Subject: Indoor development chassis

Hello,

We build small robots for teaching and research and sell them through dealers. Labs keep asking for an indoor differential-drive chassis that arrives ready to drive and carries their own arm, screen or cabinet. We expect to sell 200 a year.

It should carry 60 kg and cruise at 0.8 m/s on dry floors, over 5° ramps and 15 mm door sills, all with full payload. The emergency stop (ISO 13850) must halt it from full speed within 0.3 m on the level, and it must then stay put, also on a ramp. Students' software will sooner or later command all that the drives can give, so allow for 16 N·m at each drive wheel. Position is reckoned from wheel rotation: we want 1 mm of travel resolved, without play in the drive.

One charge of a 37 V battery should last five hours at an average of 70 W. Payloads may draw a further 8 A at battery voltage.

Everything, including parts that swing out, must stay within 620 × 480 × 420 mm (length, width, height) and turn on the spot in a 750 mm circle. Two people lift it into a car, so 40 kg at most without payload.

It has to fit what we already have. Payload frames drop over four M5 studs on a 420 × 330 mm rectangle. The dock touches two contacts at the rear, 116 and 138 mm above the floor, and gives 42 V at 3 A. Our lidar, 76 mm square and 76 mm high, must keep its 270° view under any payload. Labs swap computers and batteries themselves, so these must come out from above with hand tools.

After the dealers' share, a complete chassis with sensors and computers may cost us 4,500 € to build. We can put no more than 5,000 € into tooling.

Kind regards

## Design

**1. What floor and payload ask of the wheels**

The nominal mass is 30 kg, but adding up the pieces gives about 33.4 kg. I reckon loads with that until the first chassis is weighed. With 60 kg on top the weight is 93.4 × 9.81 = 916 N.
- Ramp: 916 × sin 5° = 80 N, plus 18 N rolling drag at an assumed 2 %, makes 98 N.
- Stop: 1.2 m/s² halts it in 0.8²/2.4 = 0.27 m and takes 93.4 × 1.2 = 112 N.
- Worst wheel load: both drive wheels on a sill with the casters unloaded, 916/2 = 458 N each.

**2. Turning inside 750 mm**

The drive wheels stand near mid-length, with a caster near each corner. The farthest corner is 277 mm behind the axle and 180 mm out, so the circle is 661 mm. Driving at one end with two casters would save two casters. But with these 168 mm wheels 100 mm from the end, even a 440 mm body, barely longer than the stud pattern, needs about 770 mm.

**3. Six wheels on an uneven floor**

On a rigid frame the drive wheels would hang up to 9 mm clear at the foot of a 5° ramp or behind a 15 mm step. They get 10 mm of travel down, and 15 mm up for a narrow sill.

A swinging arm is simple, but drive thrust along it loads or unloads the tyre. An aluminium slider on two vertical 12 mm hardened posts avoids that. The tyre stands 61 mm outboard: 458 × 61/2 = 14 N·m a post, an estimated 17 with peak torque. Each post's two ball bushings, 64 mm apart, take 590 × 64 = 38 N·m. A full sideways skid under that load, 320 N at the floor, is the limit: (458 × 61 + 320 × 140.5)/128 = 570 N on each lower bushing, of 590.

**4. How much weight the tyres may take**

Two 1.97 N/mm springs a side, squeezed 23.5 mm, give 93 N. The motor and carriage add 36 N, so each tyre bears 129 N. At a friction of 0.7 the pair grips with 181 N, and still with 125 N at full droop.

More fixed preload would lift the empty robot's casters: at 33.4 kg they keep 70 N, at 30 kg only 36 N. A rocker would share the payload with the tyres and climb higher sills, but needs pivots and links on both sides, and room to rise for casters that are bolted flat under the base plate. With the casters rigid and this preload alone, the full load would get over a 5 mm sill only, and that with a run-up. So an M8 set screw in the post bridge presses each spring's guide down by up to 31 mm, which brings each tyre to about 250 N.

At a 15 mm sill the front casters then ask (916 − 500)/2 × 30/22.5 = 277 N, of 350 N grip, or 277 × 0.084/2 = 11.6 N·m a wheel, of 16. The tyres' own climb takes about all of a friction of 0.7, but only 8 J of the 30 J that the robot brings along at 0.8 m/s. The screws are turned from above, with the computer shelf out: none up to 20 kg, 25 turns down for 60 kg, flush with the wheel housing, and in proportion between. When the payload comes off, they must come up again, or the casters lift. Whether labs will do that at each change has to be asked of the buyer.

**5. A drive without play**

A geared motor could be smaller, but brings backlash and reaches into the 116 mm between the wheel housings, where the 110 mm wide battery sits. So each wheel has a direct-drive hub motor.
- Torque: the ramp needs 98 × 0.084/2 = 4.1 N·m; the motor gives 8 rated and 16 peak.
- Speed: 91 rpm at 0.8 m/s, of 200 available.
- Driver: 15 A a channel for a motor rated at 8 A. It can peak at 30 A, so its limits must be set to the motor's 16 A peak and 8 A lasting.
- Axle, C45: 458 N × 41 mm plus 320 N × 84 mm in the skid, on 331 mm³ at the clamp, is 138 MPa, of about 305 at yield. The everyday 250 N gives 31 MPa, low enough for the notch at the flat's end.
- Key: 16 N·m at 9.5 mm radius on 15 mm² is 112 MPa in the aluminium carrier, of about 240 at yield.
- Outer bearing, 6002: 458 × 26/44.5 = 268 N, plus 320 × 84/44.5 = 604 N in the skid, together about a third of its static rating.

The magnets run 0.5 mm from the stator, so hub and cover are turned from 6061 with their seats cut in one chucking.

**6. A lidar that looks out under the payload**

On top the lidar would be in the payload's way; on the front wall it would see 180°. It stands in a slot 51 mm high across the front. The slot's rear wall is a V at 45°, 3.7 mm behind the edges of the 270° view. The flat nose of the V props the deck on a beam between the front uprights.

The payload goes down the side walls to a folded sill over each caster, so little of it bends the base plate. With 60 kg and the preload screws down, each caster bears (916 − 500)/4 = 104 N. With them up it is about 165 N, or 330 N when only two of them carry, of its 490 N.

**7. A body for 5,000 € of tooling**

A moulded shell needs a mould beyond that budget. A frame of 30 mm profiles would stand where the wheels are, since the guards reach to 4 mm from the outer face. Laser-cut, folded steel needs no tool of its own: 1.2 mm for the skin, 3 mm for deck and base plate. Self-clinching nuts give threads in thin sheet. Where welded and folded pieces meet, M5 screws with washers pass 8 mm holes. One drive unit, turned round, serves both sides.

**8. Power, stopping and leads**

A 37 V, 10 Ah pack holds 370 Wh. A 30 A fuse and a breaker feed four fused branches: drive, 12 V converter, payload and charging. A diode and a relay keep the charging strips dead away from the dock.

One stop contact makes the driver brake. The other starts a 1.0 s timer that opens the contactor and shorts the motor phases. There is no holding brake yet, so the laden robot can creep down a ramp into someone: before release each drive wheel needs a brake that closes when the current goes. Five hours leave 370/5 − 70 = 4 W to hold both open; whether that is enough, and whether the brakes fit the 14 mm between hub cover and slider, has to be worked out.

Each 6 mm motor lead leaves through the hollow axle, loops under the base plate to follow the suspension, and rises through a 26 mm hole. Drive leads are clipped to the wheel housings.

**Making**
- Laser and fold: base plate, body, guards, housings, brackets. The body is welded, then powder coated.
- Saw, drill and mill from 6061 bar: slider, axle cap, post bridge.
- Turn: axle, hub, hub cover, stator carrier, posts, acetal spacers and spring guides.
- Buy: casters, tyres, stators, magnet rings, bearings, battery, driver, computers, sensors.

**Assembly and service**
1. Press nuts into the base plate; screw on the housings.
2. Build each motor, letting the rotor down on guide pins against the magnets' pull.
3. Build and preload each drive unit on the bench; raise it on to two screw heads that locate it.
4. Fit the casters by their inner screws, then rear box, power units, camera and battery.
5. Lower the body, with lidar and camera pane already in it; fit its four screws and the casters' outer screws.
6. Fit rear panel, leads, computer shelf and lid.

Drive units and casters come out downward. Computers and battery come out through the hatch under the lid, in that order.

**Check**
- 60 kg: casters met, 330 of 490 N; deck sag, estimated at 1.4 of the 2 mm above the lidar, to be tested, with stiffer deck rails if it is more.
- 0.8 m/s: met, 91 of 200 rpm. The driver must be set to cap the speed there, as the same stop from 200 rpm would take 1.3 m.
- 5° ramp: met on a dry floor, 98 N of 125 at full droop.
- 15 mm sill with 60 kg: 277 N of 350 N grip calculated with the preload screws down, to be tested. With them up, estimates are 15 mm with 20 kg, 10 with 30 and 5 with 60, the last at a run, as it asks 189 N of 181.
- Stop in 0.3 m: 0.27 m calculated, which leaves the driver 0.04 s to react; to be tested, and braked harder if it takes longer. Laden and downhill it needs 174 N, of 181 N grip with the preload screws up and 350 N with them down.
- Staying put: missed on ramps. Without power the laden robot creeps, at an estimated 0.13 m/s on 5°.
- ISO 13850: the red button stands in a yellow cup, but missed on ramps, where the laden robot creeps on after the stop; the stop circuit is to be tested, and its performance level, at least c, worked out. If the driver fails to brake, the robot runs 0.8 m before the timer acts, so the circuit must cut in at once when the wheels don't slow.
- 16 N·m: met as a short peak when driving straight, once the driver's limits are set; 112 MPa at the key, and an estimated 365 of 590 N on the worst bushing, thrust included. In a full sideways skid the bushings are at their static rating: to be tested, with posts and bushings a size larger if the tracks dent.
- 1 mm of travel: met, 528/4096 = 0.13 mm, with no gears.
- Five hours at 70 W: 5.3 h with a new, full pack, but open until the holding brakes' draw is known; ageing uses up the margin, so the pack must grow unless the buyer means five hours when new.
- 8 A for payloads: met, 10 A fuse; at that draw the pack lasts only about an hour, 370/(70 + 296).
- Size: met, 549 × 419 × 365 mm over charging strips, swung casters and studs, of 620 × 480 × 420. Circle: met, 661 of 750 mm.
- 40 kg: met, 30 nominal and 33.4 estimated. Weigh one before ordering springs.
- Studs, dock heights, 270° view, access from above: met, with 420 × 330 mm, 116 and 138 mm, 3.7 mm beside the view, and 244 mm between the deck rails for the 240 mm computer shelf.
- Charging at 42 V and 3 A: the branch has a 5 A fuse; how full the pack gets behind the diode is to be tested; if it falls short, a transistor must replace the diode.
- 4,500 € and 5,000 €: not costed; parts and tools must be priced for 200 a year before release. Folded sheet, bought casters and one drive unit for both sides serve them.

design.py (build123d, millimetres) builds the pieces and their assembly, and ends with product, the parts list, where each made piece names the folder of its shop programs. Its other words: bodies: what moves as one, the first standing still; joins: how the copies of a body hold; joints: a tree, each at 0 in the pose drawn; stops: copies that meet at the end of a range; rolls: how it runs on the floor; springs: their two ends; cables: drawn only; order: each copy with the way it comes from, and how far; show: about six seconds of the product at work; along: threaded on before the wire is fixed; carries: the load of its use; yearly: how many are made in a year; spec: the ratings, loads, sizes and flows of such a product; drives: what moves each axis; tools: tool points with their payload. Part 1 of 3:

FILE: design.py
"""Indoor differential-drive development chassis: two sprung hub motors, four casters, a folded steel body."""

import math

from build123d import *


# Body
LENGTH, WIDTH, HEIGHT = 540, 360, 360
END, SIDE = LENGTH / 2, WIDTH / 2
SKIN, SHEET, FRAME, PLATE = 1.2, 1.5, 2, 3  # sheet thicknesses
INNER_END, INNER_SIDE, UNDER_DECK = END - SKIN, SIDE - SKIN, HEIGHT - PLATE
FIT_UP = 0.15  # gap at each edge that is welded into the shell
FIT_END, FIT_SIDE = INNER_END - FIT_UP, INNER_SIDE - FIT_UP
PLATE_Z = 110
PLATE_TOP = PLATE_Z + PLATE
PLATE_REAR, PLATE_FRONT, PLATE_SIDE = -257, 253, 177.5
BACKSTOP_Y, BACKSTOP_WIDTH = 55, 24  # tongues that take a knock on the front wall
FRONT_RADIUS, REAR_RADIUS = 20, 2
SLOT_FLOOR, SLOT_ROOF, SLOT_REAR, SLOT_NOSE = 278, 329, 23, 166
UNDER_SHELF = SLOT_FLOOR - SKIN
LEDGE, SLOT_LAP = 108, 8
NOSE_POST, NOSE_TAB, NOSE_TABS = 56, 12, [(SLOT_NOSE - SKIN / 2, s * 24) for s in (1, -1)]
HATCH_REAR, HATCH_FRONT, HATCH_SIDE, SEAM = -246.5, 135.5, 140, 0.8
FINGER_NOTCH = (20, 46)  # in the lid's rear edge; the payload's cables leave there too
LID_SCREWS = [(x, s * 131) for x in (-236, 125) for s in (1, -1)]
DECK_STUDS = [(x, s * 165) for x in (-234, 186) for s in (1, -1)]
PAYLOAD_NUTS = [(x, s * 166) for x in (-198, -13, 140) for s in (1, -1)]
RAIL_IN, RAIL_OUT, RAIL_DEPTH, RAIL_REAR, RAIL_FRONT = 122, 160, 22, -250, 262
UPRIGHT_FRONT, UPRIGHT_REAR, UPRIGHT_WIDTH, UPRIGHT_DEPTH, UPRIGHT_FOOT, FOOT_HOLE = 135, -130, 32, 18, 24, 14
UPRIGHT_TAB, UPRIGHT_TABS = 8, [(s * (UPRIGHT_WIDTH - FRAME) / 2, -11) for s in (1, -1)]
BEAM_X, BEAM_FLANGE, BEAM_DEPTH = UPRIGHT_FRONT + UPRIGHT_WIDTH / 2, 16, 24
SILL_LENGTH, SILL_FOOT, SILL_LEG = 92, 24, 22
SHELL_SCREWS = [(x, s * (INNER_SIDE - FOOT_HOLE)) for x in (UPRIGHT_FRONT, UPRIGHT_REAR) for s in (1, -1)]
PANEL_SIDE, PANEL_FLANGE, STRIP_IN, STRIP_WIDTH, PANEL_SCREW_Y, PANEL_SCREW_Z = 142, 18, 128, 30, 135, (130, 235, 340)
PANEL_SCREWS = [(s * PANEL_SCREW_Y, z) for s in (1, -1) for z in PANEL_SCREW_Z]
PANEL_SLOT = 2  # the panel hangs from the deck; its side screws have this much play in height
PANEL_TOP_SCREWS = [(-260, s * 26) for s in (1, -1)]

# Holes: ISO 273 medium clearance, and the seats of self-clinching parts
CLEAR = {3: 3.4, 4: 4.5, 5: 5.5, 6: 6.6}
CLINCH = {4: (5.4, 7.9, 2), 5: (6.4, 8.7, 2), 6: (8.7, 11, 4)}  # shank, body, height
FLOAT_HOLE, WASHER_D, WASHER_T = 8, 15, 1.2  # screws with a captive washer, where welded or folded pieces meet
STANDOFF_D, BOARD_HOLE, BOARD_T = 4.2, 3.2, 1.6
SINK_D, UNIT_THREAD = 9, 10  # countersink for ISO 10642 M4; depth of the M3 holes in plastic units

# Casters
CASTER_X, CASTER_Y, TRAIL = 205, 144, 28
CASTER_D, CASTER_WIDTH, CASTER_PIN = 75, 27, 10
CASTER_PLATE, CASTER_RACE, FORK_TOP, FORK_FOOT, FORK_BACK, FORK_WIDTH, FORK_T = (94, 66, 2.5), 62, 93, 27, -49, 38, 2.5
CASTER_BOLT_X, CASTER_BOLT_Y, CASTER_HOLE, FORK_BLEND, FORK_EDGE = 37, 22, 8.5, 12, 2
CASTER_BOLTS = [(a * CASTER_BOLT_X, b * CASTER_BOLT_Y) for a in (1, -1) for b in (1, -1)]
CASTER_SPOTS = [(a * CASTER_X, b * CASTER_Y) for a in (1, -1) for b in (1, -1)]
# A caster's inner screws go into the base plate, its outer ones on through the plate into a sill of the body
CASTER_SCREWS, SILL_SCREWS = ([(x + a * CASTER_BOLT_X, math.copysign(CASTER_Y + b * CASTER_BOLT_Y, y)) for x, y in CASTER_SPOTS for a in (1, -1)] for b in (-1, 1))
SILL_HOLES = [(a * CASTER_BOLT_X, CASTER_Y + CASTER_BOLT_Y - INNER_SIDE) for a in (1, -1)]

# Drive unit, drawn for the left side about the axle's x; the right one is the same, turned round
AXLE_X, WHEEL_D, WHEEL_Y = 7, 168, 145
AXLE_Z = WHEEL_D / 2
GUARD_HALF, GUARD_IN, GUARD_OUT, GUARD_Z, GUARD_FLANGE, GUARD_FLANGE_END = 93, 60, 176, 39, 16, 163
HOUSING_TOP = 188
GUARD_BOLTS, HOUSING_BOLTS = ([(s * 102.5, y) for s in (1, -1) for y in ys] for ys in ((70, 112, 154), (91,)))
PILOT_HOLE = 7.3  # the heads of the housing's own two screws locate the guard
TIE_HOLES, CLIP_SCREWS = ([(s * 80, y) for s in (1, -1)] for y in (72, 164))
CLIP_BORE, CLIP_T, CLIP_REACH = 8, 1.2, 12
POST_X, POST_Y, POST_D = 36, 84, 12
POST_SHELF_Z, POST_SHELF_OUT, POST_TAB, POST_WING = 43, 112, (51, 67), 168
POST_SHELF_SCREWS = {end: [(y, sum(POST_TAB) / 2) for y in ys] for end, ys in ((1, (72, 160)), (-1, (72, 102)))}
POST_PAIR, POSTS = ([(POST_X, y), (-POST_X, y)] for y in (0, POST_Y))
BRIDGE_SIZE, BRIDGE_TOP, BRIDGE_SCREWS = (162, 30, 8), HOUSING_TOP - FRAME, [(s * 19, 0) for s in (1, -1)]
POST_FOOT, POST_HEAD = POST_SHELF_Z + PLATE, BRIDGE_TOP - BRIDGE_SIZE[2]
POST_THREAD, POST_DRILL, POST_SEAT, SPIGOT_D, SPIGOT_LENGTH = 13, 17, 8, 7.98, 2.5  # both ends stand in reamed holes
HEAD_HOLE = 14  # in the housing's top, round the posts' screws and the preload screws
DROOP, BUMP, RING_D, RING_T = 10, 15, 19, 4
SLIDER_LENGTH, SLIDER_WIDTH, SADDLE_WIDTH, TOWERS_LENGTH, TOWER_WIDTH, WING_T = 166, 40, 43, 104, 29, 12
SLIDER_Z, SLIDER_TOP = POST_FOOT + RING_T + DROOP + SHEET, POST_HEAD - RING_T - BUMP
SLIDER_HEIGHT, SLIDER_AXLE = SLIDER_TOP - SLIDER_Z, AXLE_Z - SLIDER_Z
# Two LM12UU ball bushings a post, 64 apart, take the overhung wheel's moment as a couple: 38 N m a post at their static rating of 590 N,
# against 3 N m standing and 9 at full bump and full grip, both with the preload screws up, and 17 with the laden robot on its bump rings at peak torque
BUSHING_D, BUSHING_LENGTH, BUSHING_PITCH, POST_PASS = 21, 30, 64, 13
SPACER_D, SPACER_BORE, SPACER_LENGTH, BUSHING_BORE_DEPTH = 20.8, 14, BUSHING_PITCH - BUSHING_LENGTH, BUSHING_PITCH + BUSHING_LENGTH + 0.1
KEEPER_HOLE, KEEPER_SCREWS, KEEPER_THREAD, KEEPER_DRILL = 14, [(s * 19, 0) for s in (1, -1)], 8, 10
CLAMP_D, AXLE_FLAT, CLAMP_GAP, CAP_LENGTH, CAP_T = 16, 6.5, 0.5, 40, 10
SADDLE_Z = SLIDER_AXLE + AXLE_FLAT - CLAMP_GAP
CAP_SCREWS, CAP_THREAD = [(a * 13.5, b * 11) for a in (1, -1) for b in (1, -1)], 12  # drilled through from below

# Springs. Two long, soft ones a side, drawn with the preload screws up, as for payloads to 20 kg: each tyre bears 129 N (90 at full droop, 188 at full bump).
# That is 79 % of the empty robot, which so stays on all six wheels through a stop of 1.2 m/s2 either way; the payload goes to the casters.
# At a friction of 0.7 the tyres grip with 181 N; with 60 kg, 5 degrees of slope take 98 N and the quick stop 112 N.
# The casters climb a step of 15 with 20 kg, of 10 with 30 kg and of 5 with 60 kg.
# For 60 kg the screws go 31 down, flush with the housing: each tyre then bears 250 N (211 at full droop, 310 at full bump, with 780 MPa in the wire).
SPRING_X, SPRING_D, SPRING_WIRE, SPRING_COILS, SPRING_FREE = 67, 26, 2.2, 9, 129
SPRING_SEATS, SPRING_SEAT_D, SPRING_SEAT_DEPTH = [(SPRING_X, 0), (-SPRING_X, 0)], 27, 3
SPRING_Z = SLIDER_Z + WING_T - SPRING_SEAT_DEPTH
GUIDE_FLANGE, GUIDE_FLANGE_T, GUIDE_NOSE, GUIDE_LENGTH, GUIDE_BORE, GUIDE_WELL = 27, 2, 21, 22, 8.3, 14
PRELOAD_D, PRELOAD_LENGTH = 8, 55
SPRING_FITTED = POST_HEAD - GUIDE_FLANGE_T - SPRING_Z

# Hub motor: z runs outward along the axle from the tyre's middle, y is up
TYRE_HALF, TYRE_SEAT, TYRE_SHOULDER = 23, 130, 7
RECESSES, RECESS_R, RECESS_D, RECESS_DEPTH = 34, 73.5, 5.5, 6
HUB_D, HUB_FACE = 134, 26
SPOKES, SPOKE_ANGLE, SPOKE_WIDTH, SPOKE_GROOVE, POCKET_IN, POCKET_OUT, POCKET_CORNER, POCKET_DEPTH = 5, -83, 16, 8, 26, 61, 5, 1
ROTOR_D, ROTOR_LENGTH, ROTOR_IRON, MAGNET_T, MAGNETS = 114, 26, 3.5, 2.5, 30
HUB_FLOOR, HUB_WELL, WELL_IN, WELL_OUT, RELIEF_D, RELIEF_Z = 14, 20, 20, 53, 26, 24
OUTER_BEARING, INNER_BEARING, BALL_D, SEAL = (15, 32, 9, 20.4), (17, 35, 10, 22.8), 4.76, (17, 28, 5)  # 6002, 6003, DIN 3760 lip seal
COVER_FACE, COVER_BACK, COVER_BOSS, COVER_END, COVER_LIP, ENCODER_PILOT = -21, -27, 44, -38.5, 22, 38
COVER_SEAT = COVER_FACE - INNER_BEARING[2]
SEAL_Z = COVER_SEAT - 1 - SEAL[2]
COVER_SCREWS = [(61 * math.cos(math.radians(a)), 61 * math.sin(math.radians(a))) for a in range(0, 360, 60)]
COVER_THREAD, COVER_DRILL = 10, 13
STATOR_D, STATOR_BORE, STATOR_YOKE, STATOR_Z, STATOR_LENGTH, SLOTS, TOOTH = 101, 64, 74, -11, 24, 27, 4.6
CARRIER_BACK, CARRIER_FLOOR, CARRIER_FACE, CARRIER_FLANGE, CARRIER_CUP = -17, -2, 10, 68, 54
DOWEL, DOWEL_ANGLE, DOWEL_Z, DOWEL_PROUD, DOWEL_HOLE = (3, 8), 40, 7, 2, 7  # ISO 2338 pin that clocks the stator to the Hall board
CARRIER_WINDOWS, WINDOW_D = [(0, 20.5), (-20.5, 0), (0, -20.5)], 10
AXLE_SEAT, AXLE_COLLAR, AXLE_BORE, AXLE_BORE_END = 19, 22, 8, -5
AXLE_SHOULDER = POST_Y + SLIDER_WIDTH / 2 - WHEEL_Y
AXLE_END, AXLE_TIP = AXLE_SHOULDER - SLIDER_WIDTH, HUB_FLOOR + OUTER_BEARING[2]
LEAD_SLOT_Z, LEAD_SLOT, LEAD_GRIP = -11.5, (13, 7), 5.8
KEY, KEY_LENGTH, KEY_Z, KEY_DEPTH, KEYWAY_TO = 6, 12, 5.5, 3.5, 12.3  # DIN 6885 A 6 x 6
HALL_IN, HALL_OUT, HALL_SPAN, HALL_R, HALL_PITCH = 26, 55.5, 84, 52.5, 32
HALL_SCREWS = [(s * 30 * math.sin(math.radians(28)), 30 * math.cos(math.radians(28))) for s in (1, -1)]
HALL_THREAD, HALL_DRILL, HALL_PADS, HALL_NOTCH = 5.5, 7, (0, 41), (9, 10)  # the notch passes its ribbon
ENCODER_SCREWS = [(21, s * 4.5) for s in (1, -1)]
PRESS, SLIDE_FIT, SLIP = 0.02, 0.01, 0.05  # on the diameter: the turning outer rings are pressed, the standing inner rings slide (g6); clearance
CARRIER_PRESS, STATOR_PRESS, END_FLOAT = 0.04, 0.06, 0.8  # a wave washer in the float preloads both bearings
KEY_SEAT = (KEY_LENGTH, KEY - PRESS)  # P9

# Rear box, charging contacts and rear panel; places on the panel are (y, z)
BOX_FRONT, BOX_SIDE, BOX_Z, BOX_CAP, BOX_RADIUS, BOX_FLANGE = -117, 60, 64, -250, 5, 16
BOX_REAR, CAP_TOP = SEAM - INNER_END, 105  # the rear panel's tongue covers this end
BOX_SCREWS = [(x, s * 69) for x in (-238, -128) for s in (1, -1)]
PLATE_NOTCH = (-200, 52)  # way down into the rear box
SONAR_EYES, SONAR_D, SONAR_SCREWS = [(s * 15, 83) for s in (1, -1)], 22, [(s * 36, 83) for s in (1, -1)]
SONAR_EYE_LENGTH, TONGUE_EYES, TONGUE_HEADS = 5, 24, 8  # the tongue clears eyes and screw heads by 1 all round
CONVERTER_AT, RESISTOR_AT = (-160, 0), (-228, 0)
CONVERTER_STUDS = [(CONVERTER_AT[0], s * 45) for s in (1, -1)]
RESISTOR_STUDS = [(RESISTOR_AT[0], s * 40) for s in (1, -1)]
CONTACT_Z, CONTACT_LENGTH, CONTACT_HEIGHT, CONTACT_END, CONTACT_CROWN, CONTACT_ROOT = (116, 138), 86, 8, 3, 8, 6
CONTACT_SCREW_Y, CONTACT_THREAD, CONTACT_DRILL = 20, 7.5, 9.5
HOLDER_Z, HOLDER_LENGTH, HOLDER_HEIGHT, HOLDER_T, HOLDER_STUD_Y = sum(CONTACT_Z) / 2, 124, 38, 12, 56
HOLDER_BOSS, POCKET_R = 96, 2  # the boss fills the panel's window: 4 or more from copper to steel all round
STRIP_POCKET = (CONTACT_LENGTH + 0.2 + 2 * POCKET_R, CONTACT_HEIGHT + 0.2)
EAR_CUT_AT, EAR_CUT_D, EAR_CUT_DEPTH = (58, 21), 20, 5  # clears the stop cup's flange
HOLDER_STUDS = [(s * HOLDER_STUD_Y, HOLDER_Z) for s in (1, -1)]
STOP_AT, STOP_HOLE = (75, 180), 22.3  # IEC 60947 22 mm mounting hole
CUP_D, CUP_BORE, CUP_DEPTH, CUP_FLANGE, CUP_WALL = 68, 64, 12, 84, 3  # sized for palm and fingers (ISO 13850)
CUP_STUDS = [(38.5 * math.cos(math.radians(a)), 38.5 * math.sin(math.radians(a))) for a in (30, 150, 270)]
OUTLET_AT, OUTLET_BODY, OUTLET_EARS = (-28, 176), (9, 16.5), [(0, s * 12.5) for s in (1, -1)]  # XT60 panel socket
BUTTON_AT, BREAKER_AT, NETWORK_AT, JACK_AT = (-114, 188), (6, 186), (-78, 185), (-24, 206)
BREAKER_SCREWS = [(BREAKER_AT[0], BREAKER_AT[1] + s * 21) for s in (1, -1)]
NETWORK_SCREWS = [(NETWORK_AT[0] + s * 14, NETWORK_AT[1]) for s in (1, -1)]
REAR_BOARD, REAR_BOARD_LIFT, CONTROL_AT, CHARGE_AT = (80, 48), 12, (-72, 240), (72, 240)
REAR_BOARD_HOLES = [(a * 35.5, b * 19.5) for a in (1, -1) for b in (1, -1)]

# Sensors
LIDAR_X, LIDAR_D, LIDAR_Z, LIDAR_BASE, LIDAR_TOP = 207, 75, 251, 76, 327
LIDAR_SCREWS = [(LIDAR_X + a * 30, b * 30) for a in (1, -1) for b in (1, -1)]
LIDAR_STUDS, LIDAR_GAP, ACCESS_D = [(LIDAR_X + a * 27, b * 57) for a in (1, -1) for b in (1, -1)], 32, 13  # their nuts are reached through the base plate
LEVEL_FREE, LEVEL_T = 4, 3.2  # rubber washers: the nuts level the scan by 0.8 degrees either way
LIDAR_HANGS = UNDER_SHELF - LEVEL_T
LIDAR_PLUG, LIDAR_PLUG_SIZE = (LIDAR_X, LIDAR_BASE / 2 + 12, 262), (24, 10)
ANTENNAS = [(240, s * 86) for s in (1, -1)]  # on the slot's floor, below the scan
IMU_FACE, IMU_SIZE, IMU_Z = 151, (25, 50, 46), 225
IMU_SCREWS = [(s * 15, IMU_Z) for s in (1, -1)]
CAMERA_SIZE, CAMERA_Z, PANE = (22, 138, 21), 158, (160, 42, 2)
GASKET_FREE, GASKET_T, GASKET_WIDTH = 3, 2, 3.5
CAMERA_BACK = INNER_END - PANE[2] - GASKET_T - CAMERA_SIZE[0]
CAMERA_SCREWS, CAMERA_FEET = [(s * 20, CAMERA_Z) for s in (1, -1)], [(227, s * 20) for s in (1, -1)]

# Supply and controls
BATTERY_X, BATTERY_SIZE, STRAP_WIDTH, STRAP_FOOT = -78, (170, 110, 111), 50, 20
PAD_FREE, PAD_T, PAD_LENGTH, PADS = 5, 3.3, 30, [(BATTERY_X + s * 67, 0) for s in (1, -1)]
BATTERY_Z = PLATE_TOP + PAD_T
STRAP_HALF, STRAP_TOP = BATTERY_SIZE[0] / 2 + 1.5 + FRAME, BATTERY_Z + BATTERY_SIZE[2] + PAD_T + FRAME
STRAP_SCREWS = [(BATTERY_X + a * 99, b * 15) for a in (1, -1) for b in (1, -1)]
DRIVER_AT, CONTACTOR_AT, FUSE_AT, POWER_AT = (137, 0), (-130, 112), (-200, 92), (-185, -112)
DRIVER_EARS = [(a * 69, b * 30) for a in (1, -1) for b in (1, -1)]
CONTACTOR_EARS, FUSE_EARS = [(0, s * 28) for s in (1, -1)], [(s * 29, 0) for s in (1, -1)]
RELAYS_AT, RELAY_SIZE, RELAY_EARS = [(155, s * 86) for s in (1, -1)], (38, 36, 44), [(s * 29, 0) for s in (1, -1)]
GROMMETS, GROMMET_D = [(46, s * 18) for s in (1, -1)], 26  # the motor lead's plug, 12 x 22, passes the bare hole
POWER_BOARD, POWER_LIFT, POWER_HOLES = (120, 70), 14, [(a * 55, b * 30) for a in (1, -1) for b in (1, -1)]
TRAY_REAR, TRAY_FRONT, TRAY_SIDE, TRAY_LIP, TRAY_LIFT = -208, 62, 120, 12, 8
TRAY_SCREWS = [(x, s * 115) for x in (-190, 44) for s in (1, -1)]
ITX_AT, ITX_HOLES = (-112, 0), [(-78.7, 74.8), (78.8, 52), (-78.7, -80.1), (78.8, -80.1)]  # mini-ITX holes C, F, H and J
ARM_AT, ARM_HOLES = (20, 0), [(a * 24.5, b * 29) for a in (1, -1) for b in (1, -1)]

# Where the plugs stand on the boards
POWER_PLUGS = {"battery": (-10, 24), "converter": (-40, -29), "charge": (-20, -22), "user": (0, -22), "drive": (20, -22), "precharge": (41, -27), "control": (-55, -19)}
CONTROL_PLUGS = {"supply": (-25, 18.5), "lidar": (-13, 18), "computer": (-2, 19), "charge": (10, 18), "stop": (24.5, 18),
                 "power": (-25, -19), "button": (-14.5, -19), "can": (-3.5, -18), "sonar": (10, -19), "coil": (24, -18)}
CHARGE_PLUGS = {"dock": (-20, -17), "jack": (-20, 17), "battery": (20, -17), "control": (20, 17)}

UP, DOWN, AHEAD, ASTERN = (0, 0, 1), (0, 0, -1), (1, 0, 0), (-1, 0, 0)
STANDING = (Align.CENTER, Align.CENTER, Align.MIN)


def level(z):
    """The plane at height z; its sketches are (x, y), and it faces up."""
    return Plane.XY.offset(z)


def across(x):
    """The plane at x; its sketches are (y, z), and it faces ahead."""
    return Plane.YZ.offset(x)


def along(y):
    """The plane at y; its sketches are (x, z), and it faces to the right side (-y)."""
    return Plane.XZ.offset(-y)


def about(centre, spots):
    return [(centre[0] + u, centre[1] + v) for u, v in spots]


def both_sides(half):
    """A whole outline from the half that lies at +y."""
    return [(x, -y) for x, y in half] + half[::-1]


def fold(plane, corners, t, width, radius=None):
    """Adds a strip of bent sheet: corners run along one face, with the metal to their left; the inside radius is t unless given."""
    points = [Vector(*p) for p in corners]
    lefts = [Vector(0, 0, 1).cross(b - a).normalized() for a, b in zip(points, points[1:])]
    mitres = [(m + n) / (1 + m.dot(n)) for m, n in zip([lefts[0], *lefts], [*lefts, lefts[-1]])]
    others = [p + m * t for p, m in zip(points, mitres)]
    with BuildSketch() as section:
        Polygon(*points, *others[::-1], align=None)
        for k in range(1, len(points) - 1):
            r = radius[k - 1] if radius else t
            inside, outside = (others[k], points[k]) if lefts[k - 1].cross(lefts[k]).Z > 0 else (points[k], others[k])
            fillet(section.vertices().sort_by_distance(inside)[0], r)
            fillet(section.vertices().sort_by_distance(outside)[0], r + t)
    extrude(plane * section.sketch, width, dir=plane.z_dir)


def rounds(plane, spots, d, depth, mode=Mode.ADD):
    """Round bosses at spots, from the plane along its normal."""
    with BuildSketch(plane) as circles:
        with Locations(*spots):
            Circle(d / 2)
    extrude(circles.sketch, depth, dir=plane.z_dir, mode=mode)


def holes(plane, spots, d, depth):
    rounds(plane, spots, d, depth, Mode.SUBTRACT)


def pads(plane, spots, size, depth, corner=0, mode=Mode.ADD):
    """Rectangular pads at spots, from the plane along its normal."""
    with BuildSketch(plane) as shapes:
        with Locations(*spots):
            RectangleRounded(*size, corner) if corner else Rectangle(*size)
    extrude(shapes.sketch, depth, dir=plane.z_dir, mode=mode)


def windows(plane, spots, size, depth, corner=0):
    pads(plane, spots, size, depth, corner, Mode.SUBTRACT)


def block(xs, ys, zs, mode=Mode.ADD):
    with Locations((min(xs), min(ys), min(zs))):
        Box(*(abs(b - a) for a, b in (xs, ys, zs)), align=Align.MIN, mode=mode)


def turned(outline, mode=Mode.ADD):
    """Revolves an outline of (diameter, z) about the z axis."""
    with BuildSketch(Plane.XZ) as section:
        Polygon(*[(d / 2, z) for d, z in outline], align=None)
    revolve(section.sketch, Axis.Z, mode=mode)


def tapped(plane, spots, size, thread, drill):
    """Blind tapped holes from the plane along its normal: the thread at its major diameter, then the tap drill."""
    holes(plane, spots, size, thread)
    holes(plane, spots, {3: 2.5, 4: 3.3, 6: 5}[size], drill)


# ---------------------------------------------------------------- chassis

UNIT_EARS = about(DRIVER_AT, DRIVER_EARS) + about(CONTACTOR_AT, CONTACTOR_EARS) + about(FUSE_AT, FUSE_EARS) + [ear for at in RELAYS_AT for ear in about(at, RELAY_EARS)]
PLATE_NUTS = STRAP_SCREWS + CAMERA_FEET + UNIT_EARS


def make_base_plate():
    with BuildPart() as plate:
        with BuildSketch(level(PLATE_Z)):
            with Locations(((PLATE_FRONT + PLATE_REAR) / 2, 0)):
                Rectangle(PLATE_FRONT - PLATE_REAR, 2 * PLATE_SIDE)
            with Locations((PLATE_FRONT, BACKSTOP_Y), (PLATE_FRONT, -BACKSTOP_Y)):
                Rectangle(2 * (INNER_END - SEAM - PLATE_FRONT), BACKSTOP_WIDTH)
            with Locations((AXLE_X, PLATE_SIDE), (AXLE_X, -PLATE_SIDE)):
                Rectangle(2 * (GUARD_HALF - FRAME), 2 * (PLATE_SIDE - GUARD_IN), mode=Mode.SUBTRACT)
            with Locations((PLATE_REAR, 0)):
                Rectangle(2 * (PLATE_NOTCH[0] - PLATE_REAR), 2 * PLATE_NOTCH[1], mode=Mode.SUBTRACT)
            fillet(vertices(), 2)
        extrude(amount=PLATE)
        under = level(PLATE_Z)
        holes(under, CASTER_SCREWS, CLINCH[6][0], PLATE)
        holes(under, SILL_SCREWS, CASTER_HOLE, PLATE)
        holes(under, [(AXLE_X + x, s * y) for x, y in GUARD_BOLTS + HOUSING_BOLTS for s in (1, -1)], CLEAR[4], PLATE)
        holes(under, SHELL_SCREWS, FLOAT_HOLE, PLATE)
        holes(under, GROMMETS, GROMMET_D, PLATE)
        holes(under, about(POWER_AT, POWER_HOLES), STANDOFF_D, PLATE)
        holes(under, PLATE_NUTS + BOX_SCREWS, CLINCH[4][0], PLATE)
        holes(under, LIDAR_STUDS, ACCESS_D, PLATE)
    return plate.part


def make_rear_box():
    """Tray under the rear of the plate, for the converter, the brake resistor and the ranger."""
    bend = 2 * SKIN
    with BuildPart() as box:
        hat = [(BOX_SIDE, BOX_Z), (BOX_SIDE, PLATE_Z - SKIN), (BOX_SIDE + BOX_FLANGE, PLATE_Z - SKIN)]
        fold(across(BOX_CAP), [(-y, z) for y, z in hat[::-1]] + hat, SKIN, BOX_FRONT - bend - BOX_CAP)
        fold(along(BOX_SIDE - bend), [(BOX_REAR + SKIN, BOX_Z), (BOX_FRONT, BOX_Z), (BOX_FRONT, PLATE_Z - SEAM)], SKIN, 2 * (BOX_SIDE - bend))
        fillet(box.edges().filter_by(Axis.Z).group_by(Axis.X)[0], BOX_RADIUS)
        holes(level(PLATE_Z - SKIN), BOX_SCREWS, CLEAR[4], SKIN)
        holes(level(BOX_Z), CONVERTER_STUDS + RESISTOR_STUDS, 4, SKIN)
    return box.part


def make_rear_box_cap():
    with BuildPart() as cap:
        fold(level(BOX_Z), [(BOX_CAP, BOX_SIDE), (BOX_REAR, BOX_SIDE), (BOX_REAR, -BOX_SIDE), (BOX_CAP, -BOX_SIDE)], SKIN, CAP_TOP - BOX_Z, [BOX_RADIUS] * 2)
        holes(across(BOX_REAR), SONAR_EYES, SONAR_D + 0.5, SKIN)
        holes(across(BOX_REAR), SONAR_SCREWS, CLEAR[3], SKIN)
    return cap.part


def make_battery_strap():
    """Squeezes the pack between foam pads, which lie near its bends."""
    with BuildPart() as strap:
        half = [(STRAP_HALF + STRAP_FOOT, PLATE_TOP + FRAME), (STRAP_HALF, PLATE_TOP + FRAME), (STRAP_HALF, STRAP_TOP)]
        fold(along(STRAP_WIDTH / 2), about((BATTERY_X, 0), half + [(-x, z) for x, z in half[::-1]]), FRAME, STRAP_WIDTH)
        holes(level(PLATE_TOP), STRAP_SCREWS, CLEAR[4], FRAME)
    return strap.part


def make_battery_pad():
    """The strap squeezes it by a third."""
    with BuildPart() as pad:
        pads(level(0), [(0, 0)], (PAD_LENGTH, STRAP_WIDTH), PAD_FREE, 3)
    return pad.part


def make_camera_bracket():
    """Its slots set the camera's height."""
    with BuildPart() as bracket:
        fold(along(30), [(CAMERA_BACK - 25, PLATE_TOP), (CAMERA_BACK, PLATE_TOP), (CAMERA_BACK, CAMERA_Z + 10)], SHEET, 60)
        holes(level(PLATE_TOP), CAMERA_FEET, CLEAR[4], SHEET)
        with BuildSketch(across(CAMERA_BACK)):
            with Locations(*CAMERA_SCREWS):
                SlotCenterToCenter(4, CLEAR[3], rotation=90)
        extrude(amount=-SHEET, mode=Mode.SUBTRACT)
    return bracket.part


# ---------------------------------------------------------------- suspension


def make_wheel_guard():
    bend = 2 * FRAME
    with BuildPart() as guard:
        fold(level(GUARD_Z), [(GUARD_HALF, GUARD_IN), (GUARD_HALF, GUARD_OUT), (-GUARD_HALF, GUARD_OUT), (-GUARD_HALF, GUARD_IN)], FRAME, PLATE_Z - GUARD_Z)
        for s in (1, -1):
            block((s * GUARD_HALF, s * (GUARD_HALF - FRAME)), (GUARD_IN, GUARD_OUT - bend), (PLATE_Z - bend - 1, PLATE_Z), Mode.SUBTRACT)
            flange = [(s * GUARD_HALF, GUARD_Z), (s * GUARD_HALF, PLATE_Z - FRAME), (s * (GUARD_HALF + GUARD_FLANGE), PLATE_Z - FRAME)]
            fold(along(GUARD_FLANGE_END), flange[::s], FRAME, GUARD_FLANGE_END - GUARD_IN)
            holes(across(s * GUARD_HALF), POST_SHELF_SCREWS[s], CLEAR[4], -s * FRAME)
        holes(level(PLATE_Z - FRAME), GUARD_BOLTS, CLEAR[4], FRAME)
        holes(level(PLATE_Z - FRAME), HOUSING_BOLTS, PILOT_HOLE, FRAME)
    return guard.part


def make_wheel_housing():
    """Covers the wheel above the plate; its roof backs and steadies the posts' bridge."""
    bend, roof = 2 * FRAME, level(BRIDGE_TOP)
    with BuildPart() as housing:
        half = [(GUARD_HALF + GUARD_FLANGE, PLATE_TOP + FRAME), (GUARD_HALF, PLATE_TOP + FRAME), (GUARD_HALF, HOUSING_TOP)]
        fold(along(GUARD_OUT - bend), half + [(-x, z) for x, z in half[::-1]], FRAME, GUARD_OUT - bend - (GUARD_IN - FRAME + bend))
        walls = [(GUARD_OUT, PLATE_TOP), (GUARD_OUT, HOUSING_TOP), (GUARD_IN - FRAME, HOUSING_TOP), (GUARD_IN - FRAME, PLATE_TOP)]
        fold(across(bend - GUARD_HALF), walls, FRAME, 2 * (GUARD_HALF - bend))
        holes(level(PLATE_TOP), GUARD_BOLTS + HOUSING_BOLTS, CLINCH[4][0], FRAME)
        holes(roof, POSTS + SPRINGS, HEAD_HOLE, FRAME)
        holes(roof, about((0, POST_Y), BRIDGE_SCREWS), FLOAT_HOLE, FRAME)
        holes(roof, TIE_HOLES, CLEAR[4], FRAME)
        holes(roof, CLIP_SCREWS, CLINCH[4][0], FRAME)
    return housing.part


def make_post_shelf():
    """Carries the posts' feet between the guard's end walls."""
    half = GUARD_HALF - FRAME
    with BuildPart() as shelf:
        fold(along(POST_SHELF_OUT), [(-half, POST_TAB[1]), (-half, POST_SHELF_Z), (half, POST_SHELF_Z), (half, POST_TAB[1])], PLATE, POST_SHELF_OUT - GUARD_IN)
        block((half, half - PLATE), (POST_SHELF_OUT, POST_WING), POST_TAB)
        for s in (1, -1):
            holes(across(s * half), POST_SHELF_SCREWS[s], CLINCH[4][0], -s * PLATE)
        holes(level(POST_SHELF_Z), POSTS, POST_SEAT, PLATE)
    return shelf.part


def make_guide_post():
    """Cut from shaft that is sold ground to h6, with a hard skin and a soft core."""
    length = POST_HEAD - POST_FOOT
    with BuildPart() as post:
        Cylinder(POST_D / 2, length, align=STANDING)
        rounds(level(-SPIGOT_LENGTH), [(0, 0)], SPIGOT_D, length + 2 * SPIGOT_LENGTH)
        chamfer(post.edges().filter_by(GeomType.CIRCLE).group_by(SortBy.RADIUS)[-1], 0.5)
        circles = post.edges().filter_by(GeomType.CIRCLE).sort_by(Axis.Z)
        chamfer([circles[0], circles[-1]], 0.3)
        tapped(level(-SPIGOT_LENGTH), [(0, 0)], 6, POST_THREAD, POST_DRILL)
        tapped(Plane((0, 0, length + SPIGOT_LENGTH), z_dir=DOWN), [(0, 0)], 6, POST_THREAD, POST_DRILL)
    return post.part


def make_post_bridge():
    """Spaces the posts' heads, backs the bump rings and carries the springs' preload screws."""
    with BuildPart() as bridge:
        Box(*BRIDGE_SIZE, align=STANDING)
        holes(level(0), POST_PAIR, POST_SEAT, BRIDGE_SIZE[2])
        holes(level(0), SPRING_SEATS, PRELOAD_D, BRIDGE_SIZE[2])
        holes(level(0), BRIDGE_SCREWS, 5, BRIDGE_SIZE[2])
    return bridge.part


def make_slider():
    """Rides on the posts; the axle lies in its saddle, and the springs stand on its wings."""
    with BuildPart() as slider:
        Box(TOWERS_LENGTH, TOWER_WIDTH, SLIDER_HEIGHT, align=STANDING)
        Box(TOWERS_LENGTH, SLIDER_WIDTH, SADDLE_Z, align=STANDING)
        Box(SLIDER_LENGTH, SLIDER_WIDTH, WING_T, align=STANDING)
        holes(along(SLIDER_WIDTH / 2), [(0, SLIDER_AXLE)], CLAMP_D, SLIDER_WIDTH)
        holes(level(0), POST_PAIR, BUSHING_D, BUSHING_BORE_DEPTH)
        holes(level(0), POST_PAIR, POST_PASS, SLIDER_HEIGHT)
        holes(level(WING_T), SPRING_SEATS, SPRING_SEAT_D, -SPRING_SEAT_DEPTH)
        circles = slider.edges().filter_by(GeomType.CIRCLE)
        chamfer(circles.group_by(Axis.Z)[0] + circles.filter_by(lambda e: abs(e.radius - CLAMP_D / 2) < 0.01).group_by(Axis.Y)[-1], 0.5)
        windows(level(SADDLE_Z), [(0, 0)], (SADDLE_WIDTH, SLIDER_WIDTH), SLIDER_HEIGHT)
        tapped(Plane((0, 0, SADDLE_Z), z_dir=DOWN, x_dir=AHEAD), CAP_SCREWS, 6, CAP_THREAD, SADDLE_Z)
        tapped(level(0), KEEPER_SCREWS, 4, KEEPER_THREAD, KEEPER_DRILL)
    return slider.part


def make_bushing_keeper():
    """Shuts bushings and spacers in against their shoulders, and lands on the droop rings."""
    with BuildPart() as keeper:
        pads(level(0), [(0, 0)], (TOWERS_LENGTH - 4, SLIDER_WIDTH - 10), SHEET, 4)
        holes(level(0), POST_PAIR, KEEPER_HOLE, SHEET)
        holes(level(0), KEEPER_SCREWS, CLEAR[4], SHEET)
    return keeper.part


def make_axle_cap():
    """Bears on the axle's flat, clear of the saddle, so that its screws clamp the axle."""
    with BuildPart() as cap:
        Box(CAP_LENGTH, SLIDER_WIDTH, CAP_T, align=STANDING)
        holes(level(0), CAP_SCREWS, CLEAR[6], CAP_T)
    return cap.part


def make_spring():
    with BuildPart() as spring:
        Cylinder(SPRING_D / 2, SPRING_FITTED, align=STANDING)
        Hole(SPRING_D / 2 - SPRING_WIRE)
    return spring.part


def make_spring_guide():
    """The spring's upper seat; the preload screw stands in its bore."""
    with BuildPart() as guide:
        turned([(0, GUIDE_WELL), (GUIDE_BORE, GUIDE_WELL), (GUIDE_BORE, 0), (GUIDE_FLANGE, 0), (GUIDE_FLANGE, GUIDE_FLANGE_T), (GUIDE_NOSE, GUIDE_FLANGE_T),
                (GUIDE_NOSE, GUIDE_LENGTH - 1), (GUIDE_NOSE - 2, GUIDE_LENGTH), (0, GUIDE_LENGTH)])
    return guide.part


def make_preload_screw():
    """A set screw, turned from above, that presses the spring's guide down."""
    with BuildPart() as screw:
        add(make_stud(PRELOAD_D, PRELOAD_LENGTH))
        with BuildSketch(level(PRELOAD_LENGTH)):
            RegularPolygon(4 / 2, 6, major_radius=False)
        extrude(amount=-5, mode=Mode.SUBTRACT)
    return screw.part


def make_bushing_spacer():
    """Holds a post's two bushings apart at the ends of their bore."""
    with BuildPart() as spacer:
        Cylinder(SPACER_D / 2, SPACER_LENGTH, align=STANDING)
        Hole(SPACER_BORE / 2)
        chamfer(spacer.edges().filter_by(GeomType.CIRCLE).group_by(Axis.Z)[-1], 0.5)
    return spacer.part


def make_ring(bore, outside, length, edge=0):
    """A plain bought ring: stop, bushing, seal, standoff."""
    with BuildPart() as ring:
        Cylinder(outside / 2, length, align=STANDING)
        Hole(bore / 2)
        if edge:
            chamfer(ring.edges().filter_by(GeomType.CIRCLE), edge)
    return ring.part


# ---------------------------------------------------------------- hub motor


def spoke_pocket():
    """The shallow pocket between two spokes of the hub's face, lying about the x axis."""
    half = 180 / SPOKES
    with BuildSketch() as pocket:
        Polygon((0, 0), *[(2 * POCKET_OUT, s * 2 * POCKET_OUT * math.tan(math.radians(half))) for s in (-1, 1)], align=None)
        Circle(POCKET_OUT, mode=Mode.INTERSECT)
        Circle(POCKET_IN, mode=Mode.SUBTRACT)
        for s in (1, -1):
            Rectangle(4 * POCKET_OUT, SPOKE_WIDTH, rotation=s * half, mode=Mode.SUBTRACT)
        fillet(pocket.vertices(), POCKET_CORNER)
    return pocket.sketch


def make_hub():
    seat, bearing_floor = OUTER_BEARING[1] - PRESS, HUB_FLOOR + OUTER_BEARING[2]
    pocket = spoke_pocket()
    with BuildPart() as hub:
        turned([(0, HUB_FACE), (HUB_D - 2, HUB_FACE), (HUB_D, HUB_FACE - 1), (HUB_D, TYRE_HALF), (TYRE_SEAT, TYRE_HALF), (TYRE_SEAT, 0.5 - TYRE_HALF), (TYRE_SEAT - 1, -TYRE_HALF),
                (ROTOR_D + 1, -TYRE_HALF), (ROTOR_D, 0.5 - TYRE_HALF), (ROTOR_D, HUB_FLOOR), (seat + 1, HUB_FLOOR), (seat, HUB_FLOOR + 0.5), (seat, bearing_floor),
                (RELIEF_D, bearing_floor), (RELIEF_D, RELIEF_Z), (0, RELIEF_Z)])
        turned([(2 * WELL_IN, HUB_FLOOR), (2 * WELL_OUT, HUB_FLOOR), (2 * WELL_OUT, HUB_WELL), (2 * WELL_IN, HUB_WELL)], Mode.SUBTRACT)
        tapped(level(-TYRE_HALF), COVER_SCREWS, 4, COVER_THREAD, COVER_DRILL)
        with BuildSketch(level(HUB_FACE)):
            with PolarLocations(0, SPOKES, SPOKE_ANGLE + 180 / SPOKES):
                add(pocket)
            with PolarLocations((POCKET_IN + POCKET_OUT) / 2, SPOKES, SPOKE_ANGLE):
                SlotOverall(POCKET_OUT - POCKET_IN, SPOKE_GROOVE)
        extrude(amount=-POCKET_DEPTH, mode=Mode.SUBTRACT)
    return hub.part


def make_hub_cover():
    """Centred in the hub by its spigot; carries the inner bearing, the seal and the encoder ring."""
    spigot, seat, mouth = ROTOR_D - SLIP, INNER_BEARING[1] - PRESS, COVER_FACE + 1
    with BuildPart() as cover:
        turned([(COVER_LIP, COVER_END), (COVER_BOSS - 2, COVER_END), (COVER_BOSS, COVER_END + 1), (COVER_BOSS, COVER_BACK), (HUB_D - 1, COVER_BACK), (HUB_D, COVER_BACK + 0.5),
                (HUB_D, -TYRE_HALF), (spigot, -TYRE_HALF), (spigot, COVER_FACE - 0.5), (spigot - 1, COVER_FACE), (ENCODER_PILOT, COVER_FACE), (ENCODER_PILOT, mouth),
                (seat + 1, mouth), (seat, mouth - 0.5), (seat, COVER_SEAT), (SEAL[1] + 1, COVER_SEAT), (SEAL[1], COVER_SEAT - 0.5), (SEAL[1], SEAL_Z), (COVER_LIP, SEAL_Z)])
        holes(level(COVER_BACK), COVER_SCREWS, CLEAR[4], -TYRE_HALF - COVER_BACK)
    return cover.part


AXLE_STEPS = [(CLAMP_D - SLIP, AXLE_END), (INNER_BEARING[0] - SLIDE_FIT, AXLE_SHOULDER), (AXLE_COLLAR, COVER_FACE), (AXLE_SEAT + CARRIER_PRESS, CARRIER_FLOOR), (OUTER_BEARING[0] - SLIDE_FIT, HUB_FLOOR - END_FLOAT)]


def make_axle():
    """Hollow for the motor's lead, which enters by the slot in the collar."""
    with BuildPart() as axle:
        for (d, start), stop in zip(AXLE_STEPS, [z for _, z in AXLE_STEPS[1:]] + [AXLE_TIP]):
            rounds(level(start), [(0, 0)], d, stop - start)
        circles = axle.edges().filter_by(GeomType.CIRCLE).group_by(Axis.Z)
        chamfer([circles[k].sort_by(SortBy.RADIUS)[-1] for k in (0, 1, -2, -1)], 0.3)
        holes(level(AXLE_END), [(0, 0)], AXLE_BORE, AXLE_BORE_END - AXLE_END)
        block((-CLAMP_D, CLAMP_D), (AXLE_FLAT, CLAMP_D), (AXLE_END, AXLE_SHOULDER), Mode.SUBTRACT)
        for y, z, size in ((0, LEAD_SLOT_Z, LEAD_SLOT), (AXLE_SEAT / 2 - KEY_DEPTH, KEY_Z, KEY_SEAT)):
            with BuildSketch(along(y)):
                with Locations((0, z)):
                    SlotOverall(*size, rotation=90)
            extrude(amount=-AXLE_COLLAR, mode=Mode.SUBTRACT)
    return axle.part


DOWEL_WAY = (math.cos(math.radians(DOWEL_ANGLE)), math.sin(math.radians(DOWEL_ANGLE)), 0)


def at_dowel(radius):
    """The plane across the stator's dowel at that radius, facing outward."""
    return Plane(Vector(DOWEL_WAY) * radius + Vector(0, 0, DOWEL_Z), z_dir=DOWEL_WAY)


def make_stator_carrier():
    """Keyed and pressed on the axle; the stator is pressed on over the dowel, up to the flange."""
    seat = STATOR_BORE + STATOR_PRESS
    with BuildPart() as carrier:
        turned([(CARRIER_CUP, CARRIER_BACK), (CARRIER_FLANGE, CARRIER_BACK), (CARRIER_FLANGE, STATOR_Z), (seat, STATOR_Z), (seat, CARRIER_FACE - 1), (seat - 2, CARRIER_FACE),
                (AXLE_SEAT, CARRIER_FACE), (AXLE_SEAT, CARRIER_FLOOR + 0.5), (AXLE_SEAT + 1, CARRIER_FLOOR), (CARRIER_CUP, CARRIER_FLOOR)])
        windows(level(CARRIER_FLOOR), [(0, KEYWAY_TO / 2)], (KEY + SLIP, KEYWAY_TO), CARRIER_FACE - CARRIER_FLOOR)
        holes(level(CARRIER_FLOOR), CARRIER_WINDOWS, WINDOW_D, CARRIER_FACE - CARRIER_FLOOR)
        holes(level(CARRIER_FLOOR), ENCODER_SCREWS, CLEAR[3], CARRIER_FACE - CARRIER_FLOOR)
        holes(at_dowel(seat / 2 - DOWEL_HOLE), [(0, 0)], DOWEL[0], DOWEL_HOLE)
        tapped(level(CARRIER_BACK), HALL_SCREWS, 3, HALL_THREAD, HALL_DRILL)
    return carrier.part


def make_hall_board():
    """Three Hall latches face the magnets' ends, 120 electrical degrees apart."""
    with BuildPart() as board:
        with BuildSketch():
            Polygon((0, 0), *[(s * 2 * HALL_OUT * math.tan(math.radians(HALL_SPAN / 2)), 2 * HALL_OUT) for s in (1, -1)], align=None)
            Circle(HALL_OUT, mode=Mode.INTERSECT)
            Circle(HALL_IN, mode=Mode.SUBTRACT)
        extrude(amount=BOARD_T)
        windows(level(0), [(0, HALL_IN)], HALL_NOTCH, BOARD_T, 1.5)
        holes(level(0), HALL_SCREWS, BOARD_HOLE, BOARD_T)
    return board.part


def make_stator():
    with BuildPart() as stator:
        with BuildSketch(level(STATOR_Z)):
            Circle(STATOR_D / 2)
            Circle(STATOR_D / 2 - 2, mode=Mode.SUBTRACT)
            with PolarLocations(STATOR_D / 2 - 1, SLOTS, 180 / SLOTS):
                Rectangle(4, 1.8, mode=Mode.SUBTRACT)
            with PolarLocations((STATOR_D + STATOR_YOKE) / 4 - 1, SLOTS):
                Rectangle((STATOR_D - STATOR_YOKE) / 2, TOOTH)
            Circle(STATOR_YOKE / 2)
            Circle(STATOR_BORE / 2, mode=Mode.SUBTRACT)
        extrude(amount=STATOR_LENGTH)
        chamfer(stator.edges().filter_by(GeomType.CIRCLE).group_by(SortBy.RADIUS)[0], 0.5)
        with BuildSketch(level(STATOR_Z)):
            with PolarLocations(STATOR_BORE / 2, 1, DOWEL_ANGLE):
                Rectangle(2 * DOWEL_PROUD + 1, DOWEL[0] + SLIP)
        extrude(amount=STATOR_LENGTH, mode=Mode.SUBTRACT)
    return stator.part


def make_winding():
    """A coil on each tooth, and the ring of their connections."""
    with BuildPart() as coil:
        middle = [(0, STATOR_Z + STATOR_LENGTH / 2)]
        pads(across(STATOR_YOKE / 2 + 1), middle, (8.4, STATOR_LENGTH + 8), 10, 3)
        windows(across(STATOR_YOKE / 2 + 1), middle, (TOOTH, STATOR_LENGTH), 10)
    with BuildPart() as winding:
        with PolarLocations(0, SLOTS):
            add(coil.part)
        top = STATOR_Z + STATOR_LENGTH
        turned([(STATOR_YOKE - 2, top + 0.3), (STATOR_YOKE + 5, top + 0.3), (STATOR_YOKE + 5, top + 2), (STATOR_YOKE - 2, top + 2)])
    return winding.part


def make_magnet_ring():
    bore = ROTOR_D / 2 - ROTOR_IRON
    with BuildPart() as ring:
        with BuildSketch(level(HUB_FLOOR - ROTOR_LENGTH)):
            Circle((ROTOR_D - SLIP) / 2)
            Circle(bore - MAGNET_T, mode=Mode.SUBTRACT)
            with PolarLocations(bore - MAGNET_T, MAGNETS):
                Rectangle(2 * MAGNET_T, 1, mode=Mode.SUBTRACT)
        extrude(amount=ROTOR_LENGTH)
        chamfer(ring.edges().filter_by(GeomType.CIRCLE).group_by(SortBy.RADIUS)[-1], 0.5)
    return ring.part

def make_tyre():
    with BuildPart() as tyre:
        with BuildSketch(Plane.XZ) as section:
            with Locations(((WHEEL_D + TYRE_SEAT) / 4, 0)):
                Rectangle((WHEEL_D - TYRE_SEAT) / 2, 2 * TYRE_HALF)
            fillet(section.vertices().group_by(Axis.X)[-1], TYRE_SHOULDER)
            chamfer(section.vertices().group_by(Axis.X)[0], 0.5)
        revolve(axis=Axis.Z)
        for z in (-TYRE_HALF, TYRE_HALF - RECESS_DEPTH):
            holes(level(z), [p.position for p in PolarLocations(RECESS_R, RECESSES).local_locations], RECESS_D, RECESS_DEPTH)
    return tyre.part


def make_encoder_head():
    with BuildPart() as head:
        block((17, 25), (-8, 8), (COVER_FACE + 2.3, CARRIER_FLOOR))
        holes(level(CARRIER_FLOOR), ENCODER_SCREWS, 3, -UNIT_THREAD)
    return head.part


def make_lead_bush():
    """Grips the motor lead and shuts the axle's bore."""
    with BuildPart() as bush:
        turned([(LEAD_GRIP, -1.5), (11, -1.5), (11, 0), (AXLE_BORE + 0.6, 0), (AXLE_BORE + 0.6, 9), (AXLE_BORE - 0.6, 10), (LEAD_GRIP, 10)])
    return bush.part


def make_key():
    with BuildPart() as key:
        with BuildSketch(along(AXLE_SEAT / 2 - KEY_DEPTH)):
            with Locations((0, KEY_Z)):
                SlotOverall(KEY_LENGTH, KEY, rotation=90)
        extrude(amount=-KEY)
    return key.part


def make_bearing_ring(size, outer):
    bore, outside, width, land = size
    with BuildPart() as ring:
        add(make_ring(land + 0.4, outside, width, 0.3) if outer else make_ring(bore, land, width, 0.3))
        with Locations((0, 0, width / 2)):
            Torus((bore + outside) / 4, BALL_D / 2 - (SLIDE_FIT if outer else 0), mode=Mode.ADD if outer else Mode.SUBTRACT)
    return ring.part


# ---------------------------------------------------------------- caster, trailing to -x

KINGPIN, KINGPIN_HEAD = 12, 20


def make_caster_plate():
    length, width, t = CASTER_PLATE
    under = FORK_TOP - FORK_T - 0.1
    with BuildPart() as plate:
        pads(level(PLATE_Z - t), [(0, 0)], (length, width), t, 5)
        turned([(0, PLATE_Z - t), (CASTER_RACE, PLATE_Z - t), (CASTER_RACE, FORK_TOP + 1.1), (CASTER_RACE - 2, FORK_TOP + 0.1), (KINGPIN, FORK_TOP + 0.1), (KINGPIN, under),
                (KINGPIN_HEAD, under), (KINGPIN_HEAD, under - 3), (0, under - 3)])
        holes(level(PLATE_Z - t), CASTER_BOLTS, CASTER_HOLE, t)
    return plate.part


def make_caster_fork():
    crown = CASTER_RACE / 2 - 1
    with BuildPart() as fork:
        for wall, mode in ((0, Mode.ADD), (FORK_T, Mode.SUBTRACT)):
            with BuildSketch(level(FORK_FOOT)) as plan:
                Circle(crown - wall)
                Rectangle(-FORK_BACK, FORK_WIDTH - 2 * wall, align=(Align.MAX, Align.CENTER))
                fillet(plan.vertices().group_by(Axis.X)[1], FORK_BLEND + wall)
            extrude(amount=FORK_TOP - FORK_FOOT - wall, mode=mode)
            if mode == Mode.ADD:
                fillet(fork.edges().group_by(Axis.Z)[-1].sort_by(Axis.X)[1:], FORK_EDGE)
        with BuildSketch(Plane.XZ):
            Polygon((crown + 1, FORK_TOP - 9), (10 - TRAIL, FORK_FOOT + 2), (4 - TRAIL, FORK_FOOT), (4 - TRAIL, 0), (crown + 1, 0), align=None)
        extrude(amount=CASTER_RACE, both=True, mode=Mode.SUBTRACT)
        holes(level(FORK_TOP - FORK_T), [(0, 0)], KINGPIN + 0.1, FORK_T)
        axle = [(-TRAIL, CASTER_D / 2)]
        rounds(along(FORK_WIDTH / 2), axle, CASTER_PIN, FORK_WIDTH)
        for y in (FORK_WIDTH / 2 + 3, -CASTER_WIDTH / 2 - 0.2):
            rounds(along(y), axle, 13, (FORK_WIDTH - CASTER_WIDTH) / 2 + 2.8)
    return fork.part


def make_caster_wheel():
    with BuildPart() as wheel:
        Cylinder(CASTER_D / 2, CASTER_WIDTH)
        fillet(wheel.edges().filter_by(GeomType.CIRCLE), 10)
        Hole(CASTER_PIN / 2 + 0.05)
    return wheel.part


# ---------------------------------------------------------------- body

SLOT_NOSE_Y = INNER_SIDE - (SLOT_NOSE - SLOT_REAR)  # the slot's walls run at 45 degrees and leave the lidar 270


def make_shell():
    """Sides and front in one sheet; its two upper arms are the band above the lidar slot."""
    with BuildPart() as shell:
        outline = both_sides([(-END, PANEL_SIDE), (-END, SIDE), (END, SIDE)])
        fold(level(PLATE_Z), outline, SKIN, HEIGHT - PLATE_Z, [REAR_RADIUS, FRONT_RADIUS - SKIN, FRONT_RADIUS - SKIN, REAR_RADIUS])
        block((SLOT_REAR, END), (-SIDE, SIDE), (SLOT_FLOOR, HEIGHT), Mode.SUBTRACT)
        for s in (1, -1):
            block((SLOT_REAR, END), (s * INNER_SIDE, s * SIDE), (SLOT_ROOF, HEIGHT))
        windows(across(INNER_END), [(0, CAMERA_Z)], (CAMERA_SIZE[1] + 2, CAMERA_SIZE[2] + 3), SKIN, 5)  # camera window
    return shell.part


def make_shelf():
    """The slot's floor, which runs back along both sides as a ledge."""
    rear, nose = -INNER_END + 6, SLOT_NOSE - SLOT_LAP
    with BuildPart() as shelf:
        with BuildSketch(level(UNDER_SHELF)) as outline:
            Polygon(*both_sides([(nose, SLOT_NOSE_Y - 2), (nose - (LEDGE - SLOT_NOSE_Y + 2), LEDGE), (rear, LEDGE), (rear, FIT_SIDE), (FIT_END, FIT_SIDE)]), align=None)
            fillet(outline.vertices().group_by(Axis.X)[-1], FRONT_RADIUS - SKIN - FIT_UP)
        extrude(amount=SKIN)
        under = level(UNDER_SHELF)
        windows(under, [(UPRIGHT_REAR, s * INNER_SIDE) for s in (1, -1)], (UPRIGHT_WIDTH + 1, 2 * UPRIGHT_DEPTH + 2), SKIN, 2)
        windows(under, NOSE_TABS, (SKIN + 0.3, NOSE_TAB + 0.3), SKIN)
        windows(under, [(UPRIGHT_FRONT + x, s * (INNER_SIDE + y)) for x, y in UPRIGHT_TABS for s in (1, -1)], (FRAME + 0.3, UPRIGHT_TAB + 0.3), SKIN)
        holes(under, [(LIDAR_X, 0)], LIDAR_D + 3, SKIN)
        holes(under, ANTENNAS, 12.3, SKIN)
        holes(under, LIDAR_STUDS, 4, SKIN)
        holes(under, TRAY_SCREWS, CLINCH[4][0], SKIN)
    return shelf.part


def make_slot_wall():
    """Its nose runs on through floor and ceiling, as a post between the beam and the deck."""
    with BuildPart() as wall:
        fold(level(SLOT_FLOOR), both_sides([(SLOT_REAR - 2 * SLOT_LAP, INNER_SIDE), (SLOT_REAR, INNER_SIDE), (SLOT_NOSE, SLOT_NOSE_Y)]), SKIN, SLOT_ROOF - SLOT_FLOOR)
        pads(level(SLOT_ROOF), [(SLOT_NOSE - SKIN / 2, 0)], (SKIN, NOSE_POST), UNDER_DECK - SLOT_ROOF)
        pads(level(UNDER_SHELF), NOSE_TABS, (SKIN, NOSE_TAB), SKIN)
    return wall.part


def make_slot_ceiling():
    """Its front flange closes the band."""
    with BuildPart() as ceiling:
        fold(along(FIT_SIDE), [(SLOT_REAR - 2, SLOT_ROOF), (END, SLOT_ROOF), (END, UNDER_DECK)], SKIN, 2 * FIT_SIDE)
        with BuildSketch(level(SLOT_ROOF)):
            Polygon(*both_sides([(SLOT_REAR - 2, INNER_SIDE - SLOT_LAP), (SLOT_NOSE - SLOT_LAP, SLOT_NOSE_Y - 2)]), align=None)
        extrude(amount=SKIN, mode=Mode.SUBTRACT)
        windows(level(SLOT_ROOF), [(SLOT_NOSE - SLOT_LAP, 0)], (2 * SLOT_LAP + 0.3, NOSE_POST + 0.3), SKIN)
    return ceiling.part


def make_deck():
    with BuildPart() as deck:
        block((-END, END), (-FIT_SIDE, FIT_SIDE), (UNDER_DECK, HEIGHT))
        for s in (1, -1):
            block((-END, -FIT_END), (s * (PANEL_SIDE - 0.3), s * SIDE), (UNDER_DECK, HEIGHT), Mode.SUBTRACT)
        fillet([deck.edges().filter_by(Axis.Z).sort_by_distance((-END, s * SIDE, HEIGHT))[0] for s in (1, -1)], REAR_RADIUS)
        under = level(UNDER_DECK)
        windows(under, [((HATCH_REAR + HATCH_FRONT) / 2, 0)], (HATCH_FRONT - HATCH_REAR, 2 * HATCH_SIDE), PLATE, 3)
        holes(under, DECK_STUDS, 5, PLATE)
        holes(under, PAYLOAD_NUTS, CLINCH[6][0], PLATE)
        with Locations(*on_level(HEIGHT, PANEL_TOP_SCREWS)):
            CounterSinkHole(CLEAR[4] / 2, SINK_D / 2, counter_sink_angle=90)
    return deck.part


def make_deck_rail(side):
    """Carries the lid's edge and stiffens the deck out over the slot; 16 of its flat lie under the deck for the spot welds."""
    with BuildPart() as rail:
        angle = [(side * RAIL_OUT, UNDER_DECK - RAIL_DEPTH), (side * RAIL_OUT, UNDER_DECK), (side * RAIL_IN, UNDER_DECK)]
        fold(across(RAIL_REAR), angle[::side], FRAME, RAIL_FRONT - RAIL_REAR)
        holes(level(UNDER_DECK - FRAME), [(x, y) for x, y in LID_SCREWS if y * side > 0], CLINCH[4][0], FRAME)
    return rail.part
